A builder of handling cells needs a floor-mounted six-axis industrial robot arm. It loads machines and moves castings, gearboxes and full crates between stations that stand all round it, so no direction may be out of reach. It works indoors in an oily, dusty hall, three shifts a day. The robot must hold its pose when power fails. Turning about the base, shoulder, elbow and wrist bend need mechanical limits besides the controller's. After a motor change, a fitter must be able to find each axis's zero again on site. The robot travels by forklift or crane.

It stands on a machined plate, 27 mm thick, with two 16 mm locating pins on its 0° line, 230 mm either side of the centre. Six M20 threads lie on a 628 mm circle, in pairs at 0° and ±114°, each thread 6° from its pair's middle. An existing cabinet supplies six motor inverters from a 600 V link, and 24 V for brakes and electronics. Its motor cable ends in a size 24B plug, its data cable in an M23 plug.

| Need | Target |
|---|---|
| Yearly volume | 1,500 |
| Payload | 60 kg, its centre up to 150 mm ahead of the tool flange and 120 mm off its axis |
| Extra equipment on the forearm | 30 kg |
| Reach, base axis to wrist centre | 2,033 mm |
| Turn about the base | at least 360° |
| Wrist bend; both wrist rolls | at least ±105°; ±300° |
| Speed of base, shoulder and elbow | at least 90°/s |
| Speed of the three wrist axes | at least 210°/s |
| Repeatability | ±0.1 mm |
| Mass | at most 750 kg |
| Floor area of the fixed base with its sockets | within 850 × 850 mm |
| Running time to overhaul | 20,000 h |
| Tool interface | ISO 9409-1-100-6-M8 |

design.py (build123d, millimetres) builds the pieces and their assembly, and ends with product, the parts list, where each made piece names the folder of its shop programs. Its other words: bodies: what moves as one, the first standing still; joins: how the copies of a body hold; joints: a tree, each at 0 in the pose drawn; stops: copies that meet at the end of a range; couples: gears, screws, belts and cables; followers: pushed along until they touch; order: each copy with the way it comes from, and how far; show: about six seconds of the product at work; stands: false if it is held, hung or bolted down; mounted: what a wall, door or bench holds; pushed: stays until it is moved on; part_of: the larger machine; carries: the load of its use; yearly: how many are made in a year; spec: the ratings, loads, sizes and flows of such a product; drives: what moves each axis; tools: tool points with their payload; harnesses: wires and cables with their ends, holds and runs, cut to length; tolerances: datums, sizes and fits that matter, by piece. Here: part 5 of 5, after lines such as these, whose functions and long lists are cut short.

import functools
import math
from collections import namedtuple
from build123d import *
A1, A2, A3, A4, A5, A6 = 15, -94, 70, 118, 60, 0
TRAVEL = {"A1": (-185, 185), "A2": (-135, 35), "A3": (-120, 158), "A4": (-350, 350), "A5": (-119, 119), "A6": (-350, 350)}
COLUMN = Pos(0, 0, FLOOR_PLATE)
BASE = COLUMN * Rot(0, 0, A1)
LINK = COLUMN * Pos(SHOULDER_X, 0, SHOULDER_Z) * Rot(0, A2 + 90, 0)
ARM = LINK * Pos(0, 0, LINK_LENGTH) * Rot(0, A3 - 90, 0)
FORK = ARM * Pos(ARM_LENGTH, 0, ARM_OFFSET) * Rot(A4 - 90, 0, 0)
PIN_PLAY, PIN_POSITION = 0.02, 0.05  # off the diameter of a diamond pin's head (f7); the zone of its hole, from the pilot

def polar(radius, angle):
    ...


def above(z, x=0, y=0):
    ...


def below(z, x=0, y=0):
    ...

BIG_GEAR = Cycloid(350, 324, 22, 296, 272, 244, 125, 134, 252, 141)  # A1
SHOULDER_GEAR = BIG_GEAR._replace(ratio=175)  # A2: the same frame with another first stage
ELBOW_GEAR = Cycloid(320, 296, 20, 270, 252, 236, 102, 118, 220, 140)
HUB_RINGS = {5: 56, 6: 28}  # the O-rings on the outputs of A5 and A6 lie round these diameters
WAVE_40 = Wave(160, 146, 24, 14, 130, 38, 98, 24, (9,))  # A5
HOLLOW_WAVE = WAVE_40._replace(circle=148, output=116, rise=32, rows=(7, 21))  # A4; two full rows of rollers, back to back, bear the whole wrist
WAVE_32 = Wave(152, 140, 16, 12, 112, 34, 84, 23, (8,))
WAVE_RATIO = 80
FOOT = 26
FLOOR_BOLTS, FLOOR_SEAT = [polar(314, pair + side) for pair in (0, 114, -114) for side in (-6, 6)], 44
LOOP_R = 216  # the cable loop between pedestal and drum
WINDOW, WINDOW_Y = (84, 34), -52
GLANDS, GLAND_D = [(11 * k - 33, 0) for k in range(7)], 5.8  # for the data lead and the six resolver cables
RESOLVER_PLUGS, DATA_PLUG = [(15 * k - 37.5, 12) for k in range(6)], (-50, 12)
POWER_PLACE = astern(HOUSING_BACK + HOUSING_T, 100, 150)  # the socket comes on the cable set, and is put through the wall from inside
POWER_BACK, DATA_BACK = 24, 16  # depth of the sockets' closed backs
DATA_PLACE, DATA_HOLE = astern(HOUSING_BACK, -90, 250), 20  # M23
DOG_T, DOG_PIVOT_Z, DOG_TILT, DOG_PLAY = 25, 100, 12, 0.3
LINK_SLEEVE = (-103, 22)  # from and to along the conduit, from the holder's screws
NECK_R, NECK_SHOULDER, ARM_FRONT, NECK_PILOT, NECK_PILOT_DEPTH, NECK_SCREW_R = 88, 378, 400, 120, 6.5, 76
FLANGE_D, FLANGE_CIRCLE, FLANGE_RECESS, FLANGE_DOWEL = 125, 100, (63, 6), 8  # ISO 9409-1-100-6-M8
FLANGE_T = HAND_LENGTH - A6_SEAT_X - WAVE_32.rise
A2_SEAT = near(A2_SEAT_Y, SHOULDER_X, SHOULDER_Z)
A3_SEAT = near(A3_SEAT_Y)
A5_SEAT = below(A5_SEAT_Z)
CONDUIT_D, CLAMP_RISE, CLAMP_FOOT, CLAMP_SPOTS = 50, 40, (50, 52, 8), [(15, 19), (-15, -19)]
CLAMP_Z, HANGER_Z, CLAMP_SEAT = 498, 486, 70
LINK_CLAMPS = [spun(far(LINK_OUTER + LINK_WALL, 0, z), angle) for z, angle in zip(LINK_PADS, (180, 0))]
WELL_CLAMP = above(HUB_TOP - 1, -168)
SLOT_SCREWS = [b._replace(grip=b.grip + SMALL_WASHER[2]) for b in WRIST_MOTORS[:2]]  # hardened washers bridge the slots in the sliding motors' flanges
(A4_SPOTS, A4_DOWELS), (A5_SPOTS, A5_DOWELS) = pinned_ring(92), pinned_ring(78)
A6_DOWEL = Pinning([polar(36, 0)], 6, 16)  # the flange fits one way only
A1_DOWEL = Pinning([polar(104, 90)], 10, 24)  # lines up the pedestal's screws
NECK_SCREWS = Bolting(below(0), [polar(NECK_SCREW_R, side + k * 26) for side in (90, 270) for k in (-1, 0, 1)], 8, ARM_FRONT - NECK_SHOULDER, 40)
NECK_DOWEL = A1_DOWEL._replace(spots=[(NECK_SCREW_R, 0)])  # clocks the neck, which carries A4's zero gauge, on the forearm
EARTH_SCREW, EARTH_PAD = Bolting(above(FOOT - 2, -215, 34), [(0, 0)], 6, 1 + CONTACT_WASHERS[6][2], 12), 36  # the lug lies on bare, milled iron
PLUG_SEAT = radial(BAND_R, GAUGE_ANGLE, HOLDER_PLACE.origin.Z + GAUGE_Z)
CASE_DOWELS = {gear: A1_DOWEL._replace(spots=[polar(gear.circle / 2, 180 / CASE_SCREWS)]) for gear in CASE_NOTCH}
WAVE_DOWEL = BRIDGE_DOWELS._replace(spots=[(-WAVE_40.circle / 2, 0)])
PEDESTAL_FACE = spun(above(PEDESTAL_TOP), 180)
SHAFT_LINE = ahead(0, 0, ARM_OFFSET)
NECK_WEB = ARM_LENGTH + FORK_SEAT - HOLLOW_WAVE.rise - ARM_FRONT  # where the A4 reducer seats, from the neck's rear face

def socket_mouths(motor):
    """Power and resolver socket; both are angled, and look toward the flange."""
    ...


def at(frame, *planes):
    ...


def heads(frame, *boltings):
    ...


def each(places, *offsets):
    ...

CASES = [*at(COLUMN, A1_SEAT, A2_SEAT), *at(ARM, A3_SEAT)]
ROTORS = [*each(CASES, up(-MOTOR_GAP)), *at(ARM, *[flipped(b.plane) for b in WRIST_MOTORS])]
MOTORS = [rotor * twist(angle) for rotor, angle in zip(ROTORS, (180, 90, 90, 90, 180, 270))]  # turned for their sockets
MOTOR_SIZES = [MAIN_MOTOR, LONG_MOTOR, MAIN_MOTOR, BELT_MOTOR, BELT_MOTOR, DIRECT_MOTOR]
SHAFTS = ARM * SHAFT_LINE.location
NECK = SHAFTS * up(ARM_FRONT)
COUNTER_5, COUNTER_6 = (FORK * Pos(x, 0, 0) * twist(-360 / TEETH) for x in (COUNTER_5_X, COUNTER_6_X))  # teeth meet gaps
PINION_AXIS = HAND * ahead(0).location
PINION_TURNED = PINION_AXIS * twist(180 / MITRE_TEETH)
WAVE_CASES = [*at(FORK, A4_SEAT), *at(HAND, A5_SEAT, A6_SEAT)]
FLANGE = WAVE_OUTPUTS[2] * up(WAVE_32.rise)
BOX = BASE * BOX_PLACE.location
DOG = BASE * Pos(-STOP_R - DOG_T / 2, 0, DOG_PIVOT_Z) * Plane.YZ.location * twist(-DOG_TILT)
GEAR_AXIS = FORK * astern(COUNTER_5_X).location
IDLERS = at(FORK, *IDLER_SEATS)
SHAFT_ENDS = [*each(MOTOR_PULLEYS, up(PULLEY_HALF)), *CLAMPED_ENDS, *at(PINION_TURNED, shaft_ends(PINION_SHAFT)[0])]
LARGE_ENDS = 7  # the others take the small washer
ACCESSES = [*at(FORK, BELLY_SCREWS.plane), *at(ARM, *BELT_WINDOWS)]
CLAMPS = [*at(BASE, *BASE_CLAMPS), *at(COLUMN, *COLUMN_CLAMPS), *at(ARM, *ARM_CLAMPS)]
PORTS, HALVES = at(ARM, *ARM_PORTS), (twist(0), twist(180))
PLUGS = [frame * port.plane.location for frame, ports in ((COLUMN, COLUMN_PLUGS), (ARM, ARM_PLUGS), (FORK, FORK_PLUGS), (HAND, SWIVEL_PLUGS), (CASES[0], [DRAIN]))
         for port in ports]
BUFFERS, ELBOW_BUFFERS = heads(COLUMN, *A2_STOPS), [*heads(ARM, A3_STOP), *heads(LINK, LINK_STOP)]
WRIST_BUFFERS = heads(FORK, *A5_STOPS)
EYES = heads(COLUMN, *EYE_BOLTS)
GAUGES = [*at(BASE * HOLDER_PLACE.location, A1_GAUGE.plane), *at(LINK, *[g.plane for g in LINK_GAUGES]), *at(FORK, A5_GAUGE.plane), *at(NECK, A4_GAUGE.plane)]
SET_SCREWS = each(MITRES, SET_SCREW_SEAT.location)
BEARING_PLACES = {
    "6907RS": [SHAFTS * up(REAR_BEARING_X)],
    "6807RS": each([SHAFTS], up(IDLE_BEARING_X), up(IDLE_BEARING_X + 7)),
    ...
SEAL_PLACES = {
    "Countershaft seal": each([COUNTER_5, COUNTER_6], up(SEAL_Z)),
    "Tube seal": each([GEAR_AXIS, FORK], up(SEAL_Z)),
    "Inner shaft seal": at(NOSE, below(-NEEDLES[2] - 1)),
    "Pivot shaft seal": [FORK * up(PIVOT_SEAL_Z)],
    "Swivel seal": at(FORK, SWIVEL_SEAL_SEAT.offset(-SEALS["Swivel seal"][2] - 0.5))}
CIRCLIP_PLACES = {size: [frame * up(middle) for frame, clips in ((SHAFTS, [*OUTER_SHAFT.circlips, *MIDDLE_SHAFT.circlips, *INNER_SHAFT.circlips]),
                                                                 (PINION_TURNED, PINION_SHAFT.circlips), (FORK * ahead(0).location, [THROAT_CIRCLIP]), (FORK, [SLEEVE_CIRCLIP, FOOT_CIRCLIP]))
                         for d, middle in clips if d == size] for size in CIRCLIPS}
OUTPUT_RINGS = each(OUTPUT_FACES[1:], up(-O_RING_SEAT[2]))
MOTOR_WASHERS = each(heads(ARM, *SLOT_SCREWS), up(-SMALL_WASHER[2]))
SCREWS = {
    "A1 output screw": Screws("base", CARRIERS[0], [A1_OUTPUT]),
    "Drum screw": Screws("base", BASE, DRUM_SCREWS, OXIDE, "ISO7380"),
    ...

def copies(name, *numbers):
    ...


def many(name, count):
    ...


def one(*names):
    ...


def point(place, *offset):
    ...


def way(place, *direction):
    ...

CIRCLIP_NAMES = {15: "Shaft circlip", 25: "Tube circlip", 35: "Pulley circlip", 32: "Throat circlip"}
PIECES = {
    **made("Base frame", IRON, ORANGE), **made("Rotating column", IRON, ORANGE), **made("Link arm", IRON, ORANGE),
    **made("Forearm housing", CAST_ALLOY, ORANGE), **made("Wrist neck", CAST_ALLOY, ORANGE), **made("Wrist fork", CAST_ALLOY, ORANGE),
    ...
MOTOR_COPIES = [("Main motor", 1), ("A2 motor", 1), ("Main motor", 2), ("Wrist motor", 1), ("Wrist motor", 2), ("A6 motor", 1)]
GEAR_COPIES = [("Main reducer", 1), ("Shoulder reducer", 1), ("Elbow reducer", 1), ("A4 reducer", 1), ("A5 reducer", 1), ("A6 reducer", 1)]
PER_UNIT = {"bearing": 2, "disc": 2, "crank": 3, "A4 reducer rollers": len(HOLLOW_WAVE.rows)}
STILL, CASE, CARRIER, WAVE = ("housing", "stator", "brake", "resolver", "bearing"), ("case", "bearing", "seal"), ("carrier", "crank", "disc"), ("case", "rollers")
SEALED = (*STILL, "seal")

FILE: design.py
def unit(name, number, parts):
    counts = {part: PER_UNIT.get(f"{name} {part}", PER_UNIT.get(part, 1)) for part in parts}
    return [f"{name} {part}-{(number - 1) * count + k + 1}" for part, count in counts.items() for k in range(count)]


def motor(axis, *parts):
    return unit(*MOTOR_COPIES[axis - 1], parts)


def reducer(axis, *parts):
    return unit(*GEAR_COPIES[axis - 1], parts)


def inner(size, *numbers):
    return copies(f"Bearing {size} inner", *numbers)


def outer(size, *numbers):
    return copies(f"Bearing {size} outer", *numbers)


def shaft_end(number):
    return [f"End washer-{number}" if number <= LARGE_ENDS else f"Pinion washer-{number - LARGE_ENDS}", f"End screw-{number}"]


def oil_plugs(*numbers):
    return copies("Sealing ring", *numbers) + copies("Oil plug", *numbers)


def access(*numbers):
    return copies("Access gasket", *numbers) + copies("Access cover", *numbers)


def screw_copies(name):
    return many(name, sum(len(b.spots) for b in SCREWS[name].boltings))


A4_PINS, A5_PINS = many("Output diamond pin", 2), ["Output dowel-1", "Output diamond pin-3"]  # the A4 output has a pilot, that of A5 none
A4_FIXINGS = A4_PINS + copies("Output washer", *range(1, 11))
A5_FIXINGS = A5_PINS + copies("Output washer", *range(11, 21))
BODIES = {
    "base": one("Base frame") + reducer(1, *CARRIER),
    "dog": one("Stop dog"),
    "column": one("Rotating column", "Cable guard", "Notch plug", "Branch clamp", "Case dowel") + many("Eye bolt", 3) + many("Drum band", 2) + many("Buffer", 2) + oil_plugs(1, 2, 3, 4, 11)
    + copies("Conduit clamp", 3, 4, 5) + many("Motor O-ring", 2) + reducer(1, *CASE, "O-ring") + reducer(2, *CASE, "O-ring") + motor(1, *SEALED) + motor(2, *SEALED),
    "link": ["Link arm-1", "Elbow buffer-2"] + many("Link clamp", 2) + many("Link clamp mate", 2) + reducer(2, *CARRIER) + reducer(3, *CARRIER),
    "forearm": one("Forearm housing", "Wrist neck", "Neck dowel", "Elbow buffer", "Arm clamp", "Bearing cap") + ["Motor O-ring-3", "Case dowel-2"] + oil_plugs(5, 6) + many("Conduit flange", 4)
    + access(2, 3) + A4_FIXINGS + many("Motor belt", 2) + outer("6907RS") + reducer(3, *CASE, "O-ring") + reducer(4, "flexspline")
    + motor(3, *SEALED) + [c for axis in (4, 5, 6) for c in motor(axis, *STILL)] + many("Motor washer", len(MOTOR_WASHERS)),
    "fork": one("Wrist fork", "Cheek gasket", "Cheek cover", "Bearing bridge", "Pivot hub", "Gear housing", "Long cheek belt", "Short cheek belt", "Sealing cap", "Throat cap",
                "A5 output O-ring", "Pivot bracket") + access(1) + A5_FIXINGS + oil_plugs(7, 8) + one("Dowel", "Diamond pin") + many("Idler eccentric", 2) + many("Countershaft seal", 2) + many("Tube seal", 2)
    + many("Wrist buffer", 2) + many("Throat circlip", 2) + outer("6905", 1, 2) + outer("6905RS") + outer("6002", 1, 2, 3, 6) + outer("6002RS", 1, 2) + outer("6202RS") + outer("6906RS") + inner("6813RS")
    + inner("3202RS", 1, 2) + reducer(4, *WAVE) + reducer(5, "flexspline"),
    "hand": one("Swivel housing", "Pinion housing", "Swivel seal", "A5 case O-ring", "A6 case O-ring") + ["Diamond pin-3"] + oil_plugs(9, 10) + outer("6813RS") + outer("6002", 4, 5)
    + reducer(5, *WAVE) + reducer(6, *WAVE),
    "flange": one("Tool flange", "Flange cap", "A6 output O-ring", "Flange dowel") + reducer(6, "flexspline"),
    **{f"A{axis} rotor": motor(axis, "rotor") + reducer(axis, "input") + [f"Input screw-{axis}"] for axis in (1, 2, 3)},
    "A4 rotor": motor(4, "rotor") + ["Motor pulley-1"] + shaft_end(1),
    "A5 rotor": motor(5, "rotor") + ["Motor pulley-2"] + shaft_end(2),
    "outer shaft": one("Outer shaft", "Outer pulley", "Pulley circlip") + many("Shaft spacer", 2) + copies("Low key", 1, 2) + inner("6907RS") + inner("6807RS", 1, 2)
    + reducer(4, "generator"),
    "middle shaft": one("Middle shaft", "Middle pulley", "Drive hub", "Tube mitre gear", "Needle bearing", "Rear needle bearing", "Inner shaft seal", "Seal sleeve")
    + many("Tube circlip", 2) + ["Low key-3"] + outer("6807RS", 1, 2) + inner("6905") + inner("6905RS"),
    "inner shaft": one("Inner shaft", "Coupling", "Mitre gear", "Key") + many("Shaft circlip", 2) + inner("6002", 1) + motor(6, "rotor"),
    "long countershaft": one("Long countershaft", "Cheek pulley") + ["Mitre gear-2"] + copies("Key", 2, 3) + inner("6002", 2) + inner("6202RS") + shaft_end(3) + shaft_end(4),
    "short countershaft": one("Short countershaft", "Narrow pulley") + ["Mitre gear-3"] + copies("Key", 4, 5) + inner("6002", 3) + inner("6002RS", 1) + shaft_end(5) + shaft_end(6),
    "long idler": outer("3202RS", 1),
    "short idler": outer("3202RS", 2),
    "pivot shaft": one("Pivot shaft", "Pivot spacer") + ["Cheek pulley-2"] + copies("Key", 6, 7) + inner("6002RS", 2) + inner("6002", 6) + shaft_end(7) + shaft_end(8)
    + reducer(5, "generator"),
    "pivot sleeve": one("Pivot sleeve", "Sleeve pulley", "Pivot shaft seal") + ["Tube mitre gear-2", "Low key-4", "Tube circlip-3"] + inner("6905", 2) + inner("6906RS"),
    "pinion shaft": ["Pinion shaft-1", "Mitre gear-4"] + copies("Shaft circlip", 3, 4) + copies("Key", 8, 9) + inner("6002", 4, 5) + shaft_end(9) + reducer(6, "generator")}
for body_name, small_part in (*zip(("base", "link", "link", "fork", "forearm"), many("Gauge cartridge", 4) + one("Short cartridge")),
                              *zip(("inner shaft", "long countershaft", "short countershaft", "pinion shaft"), many("Set screw", 4))):
    BODIES[body_name].append(small_part)
for screw_name, screw_set in SCREWS.items():
    BODIES[screw_set.body] += screw_copies(screw_name)

PRESSED = {
    "Base frame": one("Stop pin", "Pedestal dowel") + many("Stop dowel", 2),
    "Stop block": ["Dowel-2", "Diamond pin-2"],
    "Resolver box": many("Cable entry", 2),
    "Rotating column": one("Notch plug", "Case dowel"),
    "Forearm housing": ["Case dowel-2", "Neck dowel-1"],
    "Wrist neck": A4_PINS,
    "Wrist fork": outer("6002", 1, 6) + one("Dowel", "Diamond pin") + A5_PINS + one("Sealing cap", "Throat cap"),
    "Gear housing": outer("6905") + outer("6905RS") + one("Tube seal"),
    "Bearing bridge": outer("6002", 2, 3) + outer("6002RS", 1) + outer("6202RS") + many("Countershaft seal", 2),
    "Pivot bracket": outer("6002RS", 2),
    "Pivot hub": outer("6905", 2) + outer("6906RS") + ["Tube seal-2"],
    "Swivel housing": outer("6813RS") + one("Swivel seal") + ["Diamond pin-3"],
    "Pinion housing": outer("6002", 4, 5),
    "Tool flange": one("Flange cap", "Flange dowel"),
    "Outer shaft": ["Outer pulley-1", "Low key-2"] + inner("6907RS") + inner("6807RS", 1, 2),
    "Middle pulley": one("Drive hub") + outer("6807RS", 1, 2),
    "Middle shaft": one("Needle bearing", "Rear needle bearing", "Inner shaft seal", "Seal sleeve") + inner("6905") + inner("6905RS"),
    "Inner shaft": inner("6002", 1),
    "A6 motor rotor": one("Coupling"),
    "Long countershaft": inner("6002", 2) + inner("6202RS"),
    "Short countershaft": inner("6002", 3) + inner("6002RS", 1),
    "Pivot shaft": inner("6002", 6) + inner("6002RS", 2),
    "Pivot sleeve": one("Sleeve pulley", "Pivot shaft seal") + inner("6905", 2) + inner("6906RS"),
    "Pinion shaft": inner("6002", 4, 5)}
PRESS_FITS = [*[(copy, f"{host}-1") for host, pressed in PRESSED.items() for copy in pressed], *zip(inner("3202RS", 1, 2), many("Idler eccentric", 2))]
# No anvil reaches the swivel's bearing, so the pivot hub slides into it, with retaining compound
GLUED = [*zip(many("Drum liner", 2), many("Drum shell", 2)), inner("6813RS") + one("Pivot hub")]


def hinge(name, on, moves, place, sense=1, **more):
    return {"name": name, "type": "hinge", "on": on, "moves": moves, "at": point(place), "axis": way(place, 0, 0, sense), **more}


def main_axis(name, on, moves, place, sense, pose):
    return hinge(name, on, moves, place, sense, range=[end - pose for end in TRAVEL[name]])


def spindle(name, on, place):
    return hinge(name, on, name, place)


def geared(follower, driver, ratio, between, **more):
    return {"follows": follower, "drive": driver, "ratio": ratio, "between": between, **more}


def belted(follower, driver, between, belt, **more):
    return {"follows": follower, "drive": driver, "between": between, "belt": belt, **more}


# A spindle is hinged on the body that its gear meshes in; the middle and inner shafts also run in the forearm, the pivot sleeve in the fork
JOINTS = [
    main_axis("A1", "base", "column", CASES[0], 1, A1), main_axis("A2", "column", "link", CASES[1], -1, A2),
    main_axis("A3", "link", "forearm", CASES[2], -1, A3), main_axis("A4", "forearm", "fork", WAVE_CASES[0], -1, A4),
    main_axis("A5", "fork", "hand", WAVE_CASES[1], 1, A5), main_axis("A6", "hand", "flange", WAVE_CASES[2], 1, A6),
    spindle("A1 rotor", "column", ROTORS[0]), spindle("A2 rotor", "column", ROTORS[1]), spindle("A3 rotor", "forearm", ROTORS[2]),
    spindle("A4 rotor", "forearm", ROTORS[3]), spindle("A5 rotor", "forearm", ROTORS[4]),
    spindle("outer shaft", "forearm", SHAFTS), spindle("middle shaft", "fork", SHAFTS), spindle("inner shaft", "fork", SHAFTS),
    spindle("long countershaft", "fork", COUNTER_5), spindle("short countershaft", "fork", COUNTER_6),
    spindle("long idler", "fork", IDLERS[0]), spindle("short idler", "fork", IDLERS[1]),
    spindle("pivot shaft", "fork", FORK), spindle("pivot sleeve", "hand", FORK), spindle("pinion shaft", "hand", PINION_AXIS),
    hinge("dog", "base", "dog", DOG, range=[0, 2 * DOG_TILT])]
RATED, PEAKS = (2480, 3900, 2400, 250, 240, 150), (6200, 7700, 6000, 625, 600, 375)  # N m at the joint
SPEEDS = (128, 102, 128, 260, 245, 322)  # degrees a second
# Turning A4 also winds the trains of A5 and A6, and A5 that of A6; the controller adds these turns, which the couples leave out
COUPLES = [
    geared("A1 rotor", "A1", -BIG_GEAR.ratio, reducer(1, "input", "crank")[:2], unit=True),
    geared("A2 rotor", "A2", -SHOULDER_GEAR.ratio, reducer(2, "input", "crank")[:2], unit=True),
    geared("A3 rotor", "A3", ELBOW_GEAR.ratio, reducer(3, "input", "crank")[:2], unit=True),
    geared("outer shaft", "A4", WAVE_RATIO + 1, reducer(4, "generator", "case"), unit=True),
    belted("A4 rotor", "outer shaft", ["Motor pulley-1", "Outer pulley-1"], "Motor belt-1"),
    geared("pivot shaft", "A5", -WAVE_RATIO - 1, reducer(5, "generator", "case"), unit=True),
    belted("long countershaft", "pivot shaft", ["Cheek pulley-1", "Cheek pulley-2"], "Long cheek belt-1"),
    belted("long idler", "long countershaft", [*outer("3202RS", 1), "Cheek pulley-1"], "Long cheek belt-1", crossed=True),
    geared("middle shaft", "long countershaft", 1, ["Tube mitre gear-1", "Mitre gear-2"]),
    belted("A5 rotor", "middle shaft", ["Motor pulley-2", "Middle pulley-1"], "Motor belt-2"),
    geared("pinion shaft", "A6", -WAVE_RATIO, reducer(6, "generator", "flexspline"), unit=True),
    geared("pivot sleeve", "pinion shaft", -1, ["Tube mitre gear-2", "Mitre gear-4"]),
    belted("short countershaft", "pivot sleeve", ["Narrow pulley-1", "Sleeve pulley-1"], "Short cheek belt-1"),
    belted("short idler", "short countershaft", [*outer("3202RS", 2), "Narrow pulley-1"], "Short cheek belt-1", crossed=True),
    geared("inner shaft", "short countershaft", 1, ["Mitre gear-1", "Mitre gear-3"])]


# ---- Order of assembly ------------------------------------------------------------------------
def start(names):
    return {"put": names}


def put(names, place, travel, *direction):
    """From the place's +z, or from the direction given; a negative travel comes from the other side."""
    return {"put": names, "from": [math.copysign(1, travel) * v for v in way(place, *direction)], "travel": abs(travel)}


def bring(names, place, *moves):
    """By straight moves, listed from the piece's place outward."""
    return {"put": names, "path": [way(place, *move) for move in moves]}


def group(name, *steps):
    return {"group": name, "steps": list(steps)}


def drive_in(name, *numbers):
    """One step for each direction in which these screws go in."""
    _, frame, boltings, _, _ = SCREWS[name]
    steps = {}
    for number, place in enumerate(heads(frame, *boltings), 1):
        if number in numbers or not numbers:
            steps.setdefault(tuple(way(place)), put([], place, boltings[0].length + 30))["put"].append(f"{name}-{number}")
    return list(steps.values())


def press_in(size, number, travel):
    return put(inner(size, number) + outer(size, number), BEARING_PLACES[size][number - 1], travel)


def lay_key(name, place):
    return put([name], place, 12, 1, 0, 0)


def seal_in(name, number, travel):
    return put([f"{name}-{number}"], SEAL_PLACES[name][number - 1], travel)


def clip_on(d, number, travel):
    return put([f"{CIRCLIP_NAMES[d]}-{number}"], CIRCLIP_PLACES[d][number - 1], travel)


def close_end(number):
    return [put([name], SHAFT_ENDS[number - 1], 70) for name in shaft_end(number)]


def fit(name, places, numbers, travel):
    return [put([f"{name}-{n}"], places[n - 1], travel) for n in numbers]


def plug_up(numbers, travel=20):
    return [*fit("Sealing ring", PLUGS, numbers, travel), *fit("Oil plug", PLUGS, numbers, travel)]


def cover_up(*numbers):
    return [*fit("Access gasket", ACCESSES, numbers, 30), *fit("Access cover", ACCESSES, numbers, 30)]


def fit_cycloid(axis):
    dowel = [f"Case dowel-{axis - 1}"] if axis > 1 else []
    return [put(reducer(axis, "O-ring") + dowel, CASES[axis - 1], 80), put(reducer(axis, *CASE, *CARRIER), CASES[axis - 1], 200), *drive_in(f"A{axis} case screw")]


def fit_main_motor(axis):
    place = ROTORS[axis - 1]
    return [group(f"A{axis} motor", start(motor(axis, *SEALED, "rotor")), put(reducer(axis, "input"), place, 70), put([f"Input screw-{axis}"], place, 80)),
            put([f"Motor O-ring-{axis}"], place, -350), put([f"@A{axis} motor"], place, -450), *drive_in(f"A{axis} motor screw")]


def lay_belt(name):
    return {"put": [name], "in_place": "wound"}  # an endless belt, hung over its pulleys while the last of them goes on


def fit_idler(number):
    return [group(f"idler {number}", start([f"Idler eccentric-{number}"]), press_in("3202RS", number, 20)), put([f"@idler {number}"], FORK, 40), *drive_in("Idler screw", number)]


def fit_belt_motor(number):
    place, slots = ROTORS[number + 2], SLOT_SCREWS[number - 1]
    washers = [bring([f"Motor washer-{n}"], ARM * slots.plane.location, (0, 0, 30), (x / 4, y / 4, 250))
               for n, (x, y) in enumerate(slots.spots, (number - 1) * len(slots.spots) + 1)]
    return [group(f"A{number + 3} motor", start(motor(number + 3, *STILL, "rotor")), put([f"Motor pulley-{number}"], place, 40), *close_end(number)),
            put([f"@A{number + 3} motor"], place, -150), lay_belt(f"Motor belt-{number}"), *washers]


def fit_wave(axis):
    o_ring = [put(one(f"A{axis} case O-ring") + ["Diamond pin-3"] * (axis == 5), WAVE_CASES[axis - 4], 20)] if axis in HUB_RINGS else []
    return [*o_ring, put(reducer(axis, *WAVE, "flexspline", "generator"), WAVE_CASES[axis - 4], 60 if o_ring else 700), *drive_in(f"A{axis} case screw")]


def lock_gear(number):
    return put([f"Set screw-{number}"], SET_SCREWS[number - 1], 40)


def geared_shaft(name, place, key, gear):
    return group(name, start(one(name)), lay_key(f"Key-{key}", place), put([f"Mitre gear-{gear}"], place, 100), lock_gear(gear))


def fit_countershaft(name, number, place, upper):
    """From above, through the back of its seal; its keys follow."""
    return [seal_in("Countershaft seal", number, -30), press_in("6002", number + 1, -20), put(one(name), FORK, 80), press_in(upper, 1, 40),
            lay_key(f"Key-{2 * number}", place), put([f"Mitre gear-{number + 1}"], place, -30), *close_end(2 * number + 2), lock_gear(number + 1),
            lay_key(f"Key-{2 * number + 1}", place)]


HAND_STEPS = [
    start(one("Swivel housing")),
    group("pinion", start(one("Pinion housing")), press_in("6002", 4, -20), geared_shaft("Pinion shaft", PINION_TURNED, 8, 4),
          put(["@Pinion shaft"], PINION_AXIS, -80), press_in("6002", 5, 50), clip_on(15, 3, 40), clip_on(15, 4, 40), lay_key("Key-9", PINION_TURNED)),
    put(["@pinion"], PINION_AXIS, 120), *drive_in("Pinion screw"), *fit_wave(6), *close_end(9), put(one("A6 output O-ring"), FLANGE, 20),
    group("flange", start(one("Tool flange")), put(one("Flange dowel"), FLANGE, -20)),
    put(["@flange"], FLANGE, 20), *drive_in("Flange screw"), put(one("Flange cap"), FLANGE, 20),
    *fit_wave(5), put(one("A5 output O-ring"), OUTPUT_RINGS[0], 20), seal_in("Swivel seal", 1, 50), press_in("6813RS", 1, 50), *plug_up((9, 10))]
PIVOT_STEPS = [
    start(one("Pivot hub")), press_in("6906RS", 1, 20),
    group("sleeve", start(one("Pivot sleeve")), put(one("Sleeve pulley"), FORK, 30), seal_in("Pivot shaft seal", 1, 30)),
    put(["@sleeve"], FORK, 60), seal_in("Tube seal", 2, -50), press_in("6905", 2, -40), lay_key("Low key-4", FORK), put(["Tube mitre gear-2"], FORK, -30), clip_on(25, 3, -20),
    put(one("Pivot shaft"), FORK, 200), lay_key("Key-6", FORK)]
MIDDLE_STEPS = [
    start(one("Middle shaft")), seal_in("Inner shaft seal", 1, -30), put(one("Needle bearing"), SHAFTS, 20), put(one("Rear needle bearing"), SHAFTS, -100), clip_on(25, 1, 80),
    group("gear housing", start(one("Gear housing")), seal_in("Tube seal", 1, -30), press_in("6905", 1, -20), put(one("Seal sleeve"), GEAR_AXIS, 30), press_in("6905RS", 1, 20)),
    put(["@gear housing"], SHAFTS, 80), lay_key("Low key-3", SHAFTS), put(["Tube mitre gear-1"], SHAFTS, 50), clip_on(25, 2, 30)]
BRIDGE_STEPS = [
    start(one("Bearing bridge")), *fit_countershaft("Long countershaft", 1, COUNTER_5, "6202RS"), *fit_countershaft("Short countershaft", 2, COUNTER_6, "6002RS")]
WRIST_STEPS = [
    start(one("Wrist fork")), press_in("6002", 1, -240), clip_on(32, 1, -240),
    group("inner shaft", start(one("Inner shaft")), lay_key("Key-1", SHAFTS), put(["Mitre gear-1"], SHAFTS, 110), lock_gear(1), clip_on(15, 1, 20)),
    put(["@inner shaft"], SHAFTS, -250), clip_on(15, 2, 30), put(one("Throat cap"), SHAFTS, 20), *fit("Wrist buffer", WRIST_BUFFERS, (1, 2), 20),
    group("hand", *HAND_STEPS), bring(["@hand"], FORK, (0, 0, 1), (200, 0, 0)), group("pivot", *PIVOT_STEPS), put(["@pivot"], FORK, 220), *drive_in("Hub screw"),
    put(A5_FIXINGS, FORK, -40), *drive_in("A5 output screw"),
    put(one("Pivot spacer"), FORK, -60), press_in("6002", 6, -30), clip_on(32, 2, -20), *close_end(8), put(one("Sealing cap"), FORK, -20),
    group("middle shaft", *MIDDLE_STEPS), put(["@middle shaft"], SHAFTS, -760), *drive_in("Gear housing screw"),
    *fit_wave(4), put(one("Wrist neck"), SHAFTS, -700), put(A4_FIXINGS, SHAFTS, -40), *drive_in("A4 output screw"),
    group("bridge", *BRIDGE_STEPS), put(one("Dowel", "Diamond pin"), FORK, 50), put(["@bridge"], FORK, 90), *drive_in("Bridge screw"),
    put(one("Narrow pulley"), FORK, 40), *close_end(5), lay_belt("Short cheek belt-1"),
    put(one("Pivot bracket"), FORK, 50), *drive_in("Bracket screw"), press_in("6002RS", 2, 30), lay_key("Key-7", FORK), *fit_idler(2),
    put(["Cheek pulley-1"], FORK, 30), *close_end(3), put(["Cheek pulley-2"], FORK, 30), *close_end(7), lay_belt("Long cheek belt-1"), *fit_idler(1),
    put(one("Cheek gasket"), FORK, 40), put(one("Cheek cover"), FORK, 40), *drive_in("Cover screw"), *cover_up(1), *drive_in("Belly screw"), *plug_up((7, 8))]

OUTER_STEPS = [
    start(one("Outer shaft")), lay_key("Low key-2", SHAFTS), press_in("6907RS", 1, -90), put(one("Bearing cap"), SHAFTS, -80), put(["Shaft spacer-1"], SHAFTS, -80),
    lay_key("Low key-1", SHAFTS), put(one("Outer pulley"), SHAFTS, -70), put(["Shaft spacer-2"], SHAFTS, -40),
    group("middle pulley", start(one("Middle pulley")), press_in("6807RS", 1, 20), press_in("6807RS", 2, 20)),
    put(["@middle pulley"], SHAFTS, -30), clip_on(35, 1, -30), put(one("Drive hub"), SHAFTS, -20)]
FOREARM_STEPS = [
    start(one("Forearm housing")), put(one("Neck dowel"), NECK, 30), group("wrist", *WRIST_STEPS), put(["@wrist"], SHAFTS, 620), *drive_in("Neck screw"),
    group("outer shaft", *OUTER_STEPS), put(["@outer shaft"], SHAFTS, -730), *drive_in("Bearing cap screw"),
    *fit_belt_motor(1), *fit_belt_motor(2), group("A6 motor", start(motor(6, *STILL, "rotor")), put(one("Coupling"), SHAFTS, 40)),
    put(["@A6 motor"], SHAFTS, -200), *drive_in("Wrist motor screw"), *cover_up(2, 3), *drive_in("Window screw"),
    *fit_cycloid(3), *plug_up((5, 6)), *fit_main_motor(3), *fit("Elbow buffer", ELBOW_BUFFERS, [1], 20),
    put(one("Arm clamp"), CLAMPS[5], 40), *drive_in("Arm clamp screw")]
COLUMN_STEPS = [
    start(one("Rotating column")), *fit_cycloid(1), *plug_up((1, 2, 3, 4), 120), *plug_up([11], 150),
    *fit("Conduit clamp", CLAMPS, (3, 4, 5), 60), put(one("Branch clamp"), COLUMN, 200), *drive_in("Column clamp screw"), *fit("Eye bolt", EYES, (1, 2, 3), 40),
    *fit("Buffer", BUFFERS, (1, 2), 20)]
JUNCTION_STEPS = [
    start(one("Junction housing")),
    put(one("Data socket"), BASE, -30, 1, 0, 0), *drive_in("Data socket screw"),
    put(one("Resolver box"), BOX, 20), *drive_in("Box screw"), put(one("Resolver board"), BOX, 90), *drive_in("Board screw")]
# The cable set comes made up and tested. Its motor plugs go first, one behind the other, from the open drum up through the disc's slot, the link arm and the forearm;
# its socket goes into the wall from inside, and only then do the split fittings close round it. It is changed the same way.
HARNESS_STEPS = [
    bring(one("Power socket"), BASE, (40, 0, 0), (0, 14, 0), (0, 0, 40), (150, 0, 0), (0, 280, 0)), *drive_in("Power socket screw"),
    *[bring([part], BASE, (0, 0, 130), (20, 130, 0), (0, 250, 0)) for part in one("Earth washer", "Earth screw")], *[put([half], BOX, -20) for half in many("Cable entry", 2)],
    *[bring([f"Link clamp-{n}", f"Link clamp mate-{n}"], place, (0, 0, 9), (0, -125, 0), (0, 0, -150)) for n, place in enumerate(at(LINK, *LINK_CLAMPS), 1)],
    *drive_in("Link clamp screw"), *[put([f"Conduit flange-{n}"], place, 40) for n, place in enumerate(each(PORTS, *HALVES), 1)], *drive_in("Port screw")]
ORDER = [
    start(one("Base frame")), *fit("Conduit clamp", CLAMPS, (1, 2), 350), *drive_in("Base clamp screw"),
    group("dog", start(one("Stop pin")), put(one("Stop dog"), DOG, -70), put(one("Dog washer"), DOG, -40)), bring(["@dog"], BASE, (40, 0, 0), (0, 0, 350)),
    group("junction", *JUNCTION_STEPS), put(["@junction"], BASE, -200, 1, 0, 0),
    *[bring([part], BASE, (0, 0, 90), (110, 0, 0), (0, 0, 300)) for part in many("Bonding washer", 2) + screw_copies("Housing screw")],
    group("stop", start(one("Stop block")), put(many("Stop pad", 2), BASE, 50), *drive_in("Pad screw")),
    bring(["@stop"], BASE, (0, 0, 3), (0, 40, 0), (0, 0, 170)), *drive_in("Stop screw"), put(many("Stop dowel", 2), BASE, 60), put(one("Stop hood"), BASE, 120), *drive_in("Hood screw"),
    put(one("Pedestal dowel"), BASE, 30), group("column", *COLUMN_STEPS), put(["@column"], COLUMN, 200), *drive_in("A1 output screw"),
    *fit_main_motor(1), *fit_cycloid(2), *fit_main_motor(2), put(one("Link arm"), CASES[1], 200), *drive_in("A2 output screw"), *fit("Elbow buffer", ELBOW_BUFFERS, [2], 20),
    group("forearm", *FOREARM_STEPS), put(["@forearm"], CASES[2], -250), *drive_in("A3 output screw"), *drive_in("A3 ring screw"),
    *HARNESS_STEPS, put(one("Cable guard"), COLUMN, -90, 1, 0, 0), *drive_in("Guard screw"),
    *[group(f"drum {n}", start([f"Drum shell-{n}"]), put([f"Drum liner-{n}"], BASE, 350)) for n in (1, 2)],
    put(["@drum 1"], BASE, 300, *polar(1, 60)), put(["@drum 2"], BASE, 300, *polar(1, -60)), *drive_in("Drum screw"),
    put(["Drum band-1"], BASE, 350, 0, 1, 0), bring(["Drum band-2"], BASE, (0, -30, 0), (-3, -45, 0), (0, -275, 0)), *drive_in("Band screw"),
    *[bring([f"Floor {part}-{n}"], BASE, (0, 0, 70), (*spot, 0)) for n, spot in enumerate(FLOOR_BOLTS, 1) for part in ("washer", "bolt")],
    put(one("Notch plug"), COLUMN * PLUG_SEAT.location, 30), put(["Dowel-2", "Diamond pin-2"], BASE, 30), put(one("Gauge holder"), BASE, 30), *drive_in("Holder screw"),
    *fit("Gauge cartridge", GAUGES, (1, 2, 3, 4), 30), put(one("Short cartridge"), GAUGES[4], 30),
    put(one("Box gasket"), BOX, 20), put(one("Box lid"), BOX, 20), *drive_in("Lid screw")]


# ---- Wiring -----------------------------------------------------------------------------------
# Rails, all from the control cabinet, whose two-channel stop circuit cuts the drives and lets the brakes close:
#   600 V link, one inverter an axis: 3 x 11 A to A1 and A3, 3 x 15 A to A2, 3 x 3 A to each of A4 to A6, by the power socket and that axis's six-core cable
#   24 V brake outputs, 1 A each: two more cores of the same cables
#   24 V, 0.5 A for the resolver board, by the data socket; the board makes 12 V, 5 V, 3.3 V and the resolvers' excitation, 4 V rms
# Each motor's resolver and temperature sensor reach their plug on the board (J1 to J6) by four twisted pairs, whose screen is earthed in the cable entry.
# Earth goes from the power socket to the foot; contact washers bond the junction housing to it.
DATA_NETS = ["+24V", "GND", "TX_P", "TX_N", "RX_P", "RX_N"]
COLOURS = ["white", "brown", "green", "yellow", "grey", "pink", "blue", "red"]
AXES, KINDS = range(1, 7), ("power", "resolver")


def resolver_nets(axis):
    return [f"{signal}_{pole}" for signal in (f"EXC{(axis + 1) // 2}", f"SIN{axis}", f"COS{axis}") for pole in "PN"] + [f"TEMP{axis}", "GND"]


def signal_cores(nets):
    return [[net, str(pin), str(pin), colour, 0.2] for pin, (net, colour) in enumerate(zip(nets, COLOURS), 1)]


def power_cable(axis):
    size, d, amps = (4, 12, 15) if axis == 2 else (2.5, 11, 11) if axis <= 3 else (0.75, 8, 3)
    cores = [(f"U{axis}", "brown", amps), (f"V{axis}", "black", amps), ("PE", "green-yellow", 0), (f"BRAKE{axis}", "red 0.75 mm2", 1),
             (f"BRAKE{axis}_0V", "blue 0.75 mm2", 1), (f"W{axis}", "grey", amps)]
    return {"kind": f"6x{size} screened robot cable 600 V", "d": d, "from": "power", "to": f"power {axis}",  # four such cores and a 0.75 brake pair
            "cores": [[net, str(6 * axis - 6 + pin), str(pin), colour, load] for pin, (net, colour, load) in enumerate(cores, 1)]}


def resolver_cable(axis):
    return {"kind": "4x2x0.14 screened twisted-pair robot cable", "d": GLAND_D - 0.2, "from": f"board {axis}", "to": f"resolver {axis}", "cores": signal_cores(resolver_nets(axis))}


def motor_ends(axis):
    place = MOTORS[axis - 1]
    return {f"{kind} {axis}": {"on": motor(axis, "housing")[0], "by": plug, "at": point(place, *mouth), "out": way(place), "keyed": "by the length of its lead"}
            for kind, plug, mouth in zip(KINDS, ("M23 6", "M23 8"), socket_mouths(MOTOR_SIZES[axis - 1]))}


def hold(copy, place):
    return {"by": copy, "at": point(place, 0, 0, CLAMP_RISE), "along": way(place, 0, 1, 0)}


def closed_later(fitting):
    """Its two halves are closed round the harness once that lies in place."""
    return {**fitting, "after": fitting["by"]}


def gland(number):
    x, y = GLANDS[number]
    return closed_later({"by": "Cable entry-2", "at": point(BOX, x, WINDOW_Y + y, 0), "along": way(BOX)})


def lead(frame, *spots):
    return [point(frame, *spot) for spot in spots]


def round_a1(*spots):
    """Each spot is a radius, an angle and a height."""
    return lead(COLUMN, *[(*polar(radius, angle), z) for radius, angle, z in spots])


def conduit(bore, *via):
    return {"via": list(via), "cover": f"conduit {bore}"}


POWER, DATA, EARTH = at(BASE, POWER_PLACE, DATA_PLACE, EARTH_SCREW.plane)
LOOP_LOW, LOOP_HIGH = FOOT + CLAMP_RISE, HANGER_Z - CLAMP_RISE
LOOP = [(62, LOOP_LOW), (28, LOOP_LOW), (-14, LOOP_LOW), (-50, 122), (-65, 256), (-50, 390), (-14, LOOP_HIGH), (22, LOOP_HIGH), (52, LOOP_HIGH)]  # rolls as A1 turns
ARM_HARNESS = {
    "name": "Cable set", "after": "Power socket-1",
    "ends": {"power": {"on": "Junction housing-1", "drawn": "Power socket-1", "by": "heavy-duty 42", "at": point(POWER, 0, 0, -POWER_BACK), "out": way(POWER, 0, 0, -1), "amps": 16},
             "earth": {"on": "Earth screw-1", "by": "ring M6", "at": point(EARTH), "out": way(EARTH, -1, 0, 0), "row": way(EARTH), "after": "Earth screw-1"},
             **{f"board {axis}": {"board": "Resolver board-1", "ref": f"J{axis}", "keyed": "by numbered sleeves"} for axis in AXES},
             **{name: end for axis in AXES for name, end in motor_ends(axis).items()}},
    "holds": {**{f"clamp {n}": hold(*clamp) for n, clamp in enumerate(zip(many("Conduit clamp", 5) + one("Arm clamp"), CLAMPS), 1)},
              **{f"port {n}": closed_later({"by": f"Conduit flange-{2 * n}", "at": point(place, 0, 0, 12), "along": way(place)}) for n, place in enumerate(PORTS, 1)},
              "well": hold("Branch clamp-1", COLUMN * WELL_CLAMP.location),
              **{f"link {n}": closed_later(hold(f"Link clamp-{n}", place * Pos(0, LINK_SLEEVE[0] + 30))) for n, place in enumerate(at(LINK, *LINK_CLAMPS), 1)},
              **{f"gland {axis}": gland(axis) for axis in AXES},
              "window": {"at": point(BOX, 30, WINDOW_Y - 10, -95), "along": way(BOX)}},
    "runs": [
        *[[f"board {axis}", 165, point(BOX, 0.8 * x, -12, 70), f"gland {axis}", length, "window"] for axis, (x, _), length in zip(AXES, RESOLVER_PLUGS, (120, 110, 105, 105, 100, 100))],
        {"via": ["window", 280, point(BASE, -245, 30, 120), "clamp 1"], "cover": "ties"}, {"via": ["power", 245, "clamp 1"], "cover": "ties"},
        ["power", 210, point(BASE, -290, 78, 85), "earth"],
        conduit(38, "clamp 1", 197, *round_a1((LOOP_R, 121, LOOP_LOW)), "clamp 2"),
        conduit(38, "clamp 2", 1350, *round_a1(*[(LOOP_R - 28 * (angle < -20), angle, z) for angle, z in LOOP]), "clamp 3"),
        conduit(38, "clamp 3", 416, *round_a1((220, 105, 452), (222, 126, 494), (244, 146, 535)), "clamp 4"),
        conduit(38, "clamp 4", 468, *round_a1((281, 195, 536), (286, 217, 536), (272, 242, 536)), "clamp 5"),
        conduit(26, "clamp 5", 610, *lead(COLUMN, (75, -228, 560), (135, -165, 595), (85, -108, 625), (-40, -112, 615), (-140, -85, 580)), "well"),
        ["well", 365, *lead(COLUMN, (-110, 85, 600), (0, 105, 665)), "power 1"], ["well", 335, *lead(COLUMN, (-110, 80, 615), (-35, 98, 680)), "resolver 1"],
        ["well", 755, *lead(COLUMN, (-150, 64, 630), (-146, 92, 725), (-90, 155, 785), (40, 205, 805), (190, 195, 830)), "power 2"],
        ["well", 745, *lead(COLUMN, (-162, 62, 630), (-160, 94, 715), (-98, 162, 768), (40, 212, 785), (190, 205, 795)), "resolver 2"],
        conduit(34, "clamp 5", 625, *lead(COLUMN, (100, -252, 535), (204, -242, 546), (288, -239, 592), (333, -239, 675), (345, -239, 803)), "link 1"),
        conduit(34, "link 1", 584, "link 2"),
        conduit(34, "link 2", 995, *lead(ARM, (-34, -234, 20), (-10, -226, 90), (55, -218, 125), (151, -200, 118), (232, -150, 88)), "port 1"),
        conduit(34, "port 1", 138, "port 2"),
        conduit(34, "port 2", 600, *lead(ARM, (205, 152, 58), (138, 122, -10), (96, 92, -92), (0, 90, -108)), "clamp 6"),
        *[["clamp 6", length, f"{kind} {axis}"] for axis, lengths in ((3, (235, 205)), (4, (215, 230)), (5, (190, 205))) for kind, length in zip(KINDS, lengths)],
        *[["clamp 6", length, *lead(ARM, (-195, 88, 35), (-208, 76, 130), (-222, 64, 205), (-258, 28, 224)), f"{kind} 6"] for kind, length in zip(KINDS, (410, 435))]],
    "wires": [["PE", "power.42", "earth.1", "4 mm2 green-yellow"]],
    "cables": [cable(axis) for axis in AXES for cable in (power_cable, resolver_cable)]}
DATA_HARNESS = {
    "name": "Data lead", "after": "Board screw-5",
    "ends": {"socket": {"on": "Junction housing-1", "drawn": "Data socket-1", "by": "M23 8", "at": point(DATA, 0, 0, -DATA_BACK), "out": way(DATA, 0, 0, -1)},
             "board": {"board": "Resolver board-1", "ref": "J7"}},
    "holds": {"gland": gland(0)},
    "runs": [["board", 165, point(BOX, -42, -12, 70), "gland", 150, point(BASE, -315, -92, 205), "socket"]],
    "cables": [{"kind": "3x2x0.25 screened twisted-pair cable", "d": GLAND_D - 0.2, "from": "socket", "to": "board", "cores": signal_cores(DATA_NETS)}]}


# ---- Tolerances -------------------------------------------------------------------------------
def pinned_seat(face, pilot, pilot_z, pinning, *others):
    """A diamond pin's hole is held to the seat (datum A) and its pilot (datum B); so are the others, each a face and its pinning."""
    place, spot = face.location, Vector(pinning.spots[0])
    return {"general": "ISO 2768-mK", "datums": [point(place, *(spot + spot.normalized() * (pinning.d / 2 + 1.5))), point(place, 0, pilot / 2, pilot_z)],
            "features": [{"at": point(plane.location, x, y, -3), "d": dowels.d, "size": "H7", "position": PIN_POSITION}
                         for plane, dowels in ((face, pinning), *others) for x, y in dowels.spots]}


TOLERANCES = {
    "Base frame": pinned_seat(PEDESTAL_FACE, BIG_GEAR.output, 2, A1_DOWEL),
    "Rotating column": pinned_seat(A2_SEAT, SHOULDER_GEAR.pilot, -4, CASE_DOWELS[SHOULDER_GEAR]),
    "Forearm housing": pinned_seat(A3_SEAT, ELBOW_GEAR.pilot, -4, CASE_DOWELS[ELBOW_GEAR], (SHAFT_LINE.offset(ARM_FRONT), NECK_DOWEL)),
    "Swivel housing": pinned_seat(A5_SEAT, WAVE_40.body, -4, WAVE_DOWEL),
    "Tool flange": pinned_seat(below(0), WAVE_32.output, 1, A6_DOWEL),
    "Wrist neck": pinned_seat(above(NECK_WEB), HOLLOW_WAVE.output, 1, A4_DOWELS._replace(spots=[(x, -y) for x, y in A4_DOWELS.spots]), (NECK_SCREWS.plane, NECK_DOWEL)),
    "together": [["Stop block", "Base frame"]]}  # their dowels take the stop's blow: the holes are finish-reamed as one, once the screws are tight

product = {
    "name": "Six-axis industrial robot, 60 kg",
    "yearly": 1500,
    "pieces": PIECES,
    "bodies": BODIES,
    "joins": [[*pair, "press"] for pair in PRESS_FITS] + [[*pair, "glue"] for pair in GLUED],
    "joints": JOINTS,
    "couples": COUPLES,
    "stops": [{"joint": "dog", "at": angle, "between": ["Stop dog-1", f"Stop pad-{n}"]} for angle, n in ((0, 2), (2 * DOG_TILT, 1))],
    "followers": [{"joint": "dog", "between": one("Stop dog", "Rotating column"), "pushed": True}],
    "drives": [{"joint": f"A{axis}", "by": motor(axis, "stator", "rotor"), "rated": rated, "peak": peak, "speed": speed, "brake": True,
                **({"with": "A4"} if axis > 4 else {})} for axis, (rated, peak, speed) in enumerate(zip(RATED, PEAKS, SPEEDS), 1)],  # A6 goes with A5 as well
    "tools": [{"on": "Tool flange-1", "at": point(FLANGE, 0, 0, FLANGE_T), "payload_kg": 60}],
    "carries": [{"on": ["Tool flange-1"], "newtons": 590}],
    "harnesses": [ARM_HARNESS, DATA_HARNESS],
    "order": ORDER,
    "tolerances": TOLERANCES,
    "show": [
        {"move": {"A1": 50, "A2": 30, "A3": 10, "A4": -118, "A5": 14, "A6": 0}, "seconds": 1.2},
        {"move": {"A2": 50, "A3": 15, "A5": -11}, "seconds": 0.6},
        {"move": {"A2": 10, "A3": 14, "A5": 30}, "seconds": 0.7},
        {"move": {"A1": -140, "A6": 180}, "seconds": 1.7},
        {"move": {"A2": 45, "A3": 5, "A5": 4}, "seconds": 0.7},
        {"move": {"A1": 0, "A2": 0, "A3": 0, "A4": 0, "A5": 0, "A6": 0}, "seconds": 1.5}],
    "stands": False,
    "part_of": "robot cell with a machined floor plate",
    "mounted": one("Base frame") + many("Floor bolt", 6),
    "spec": {"grams": 665000, "mates": [["Tool flange-1", f"PCD {FLANGE_CIRCLE}"]]},
}
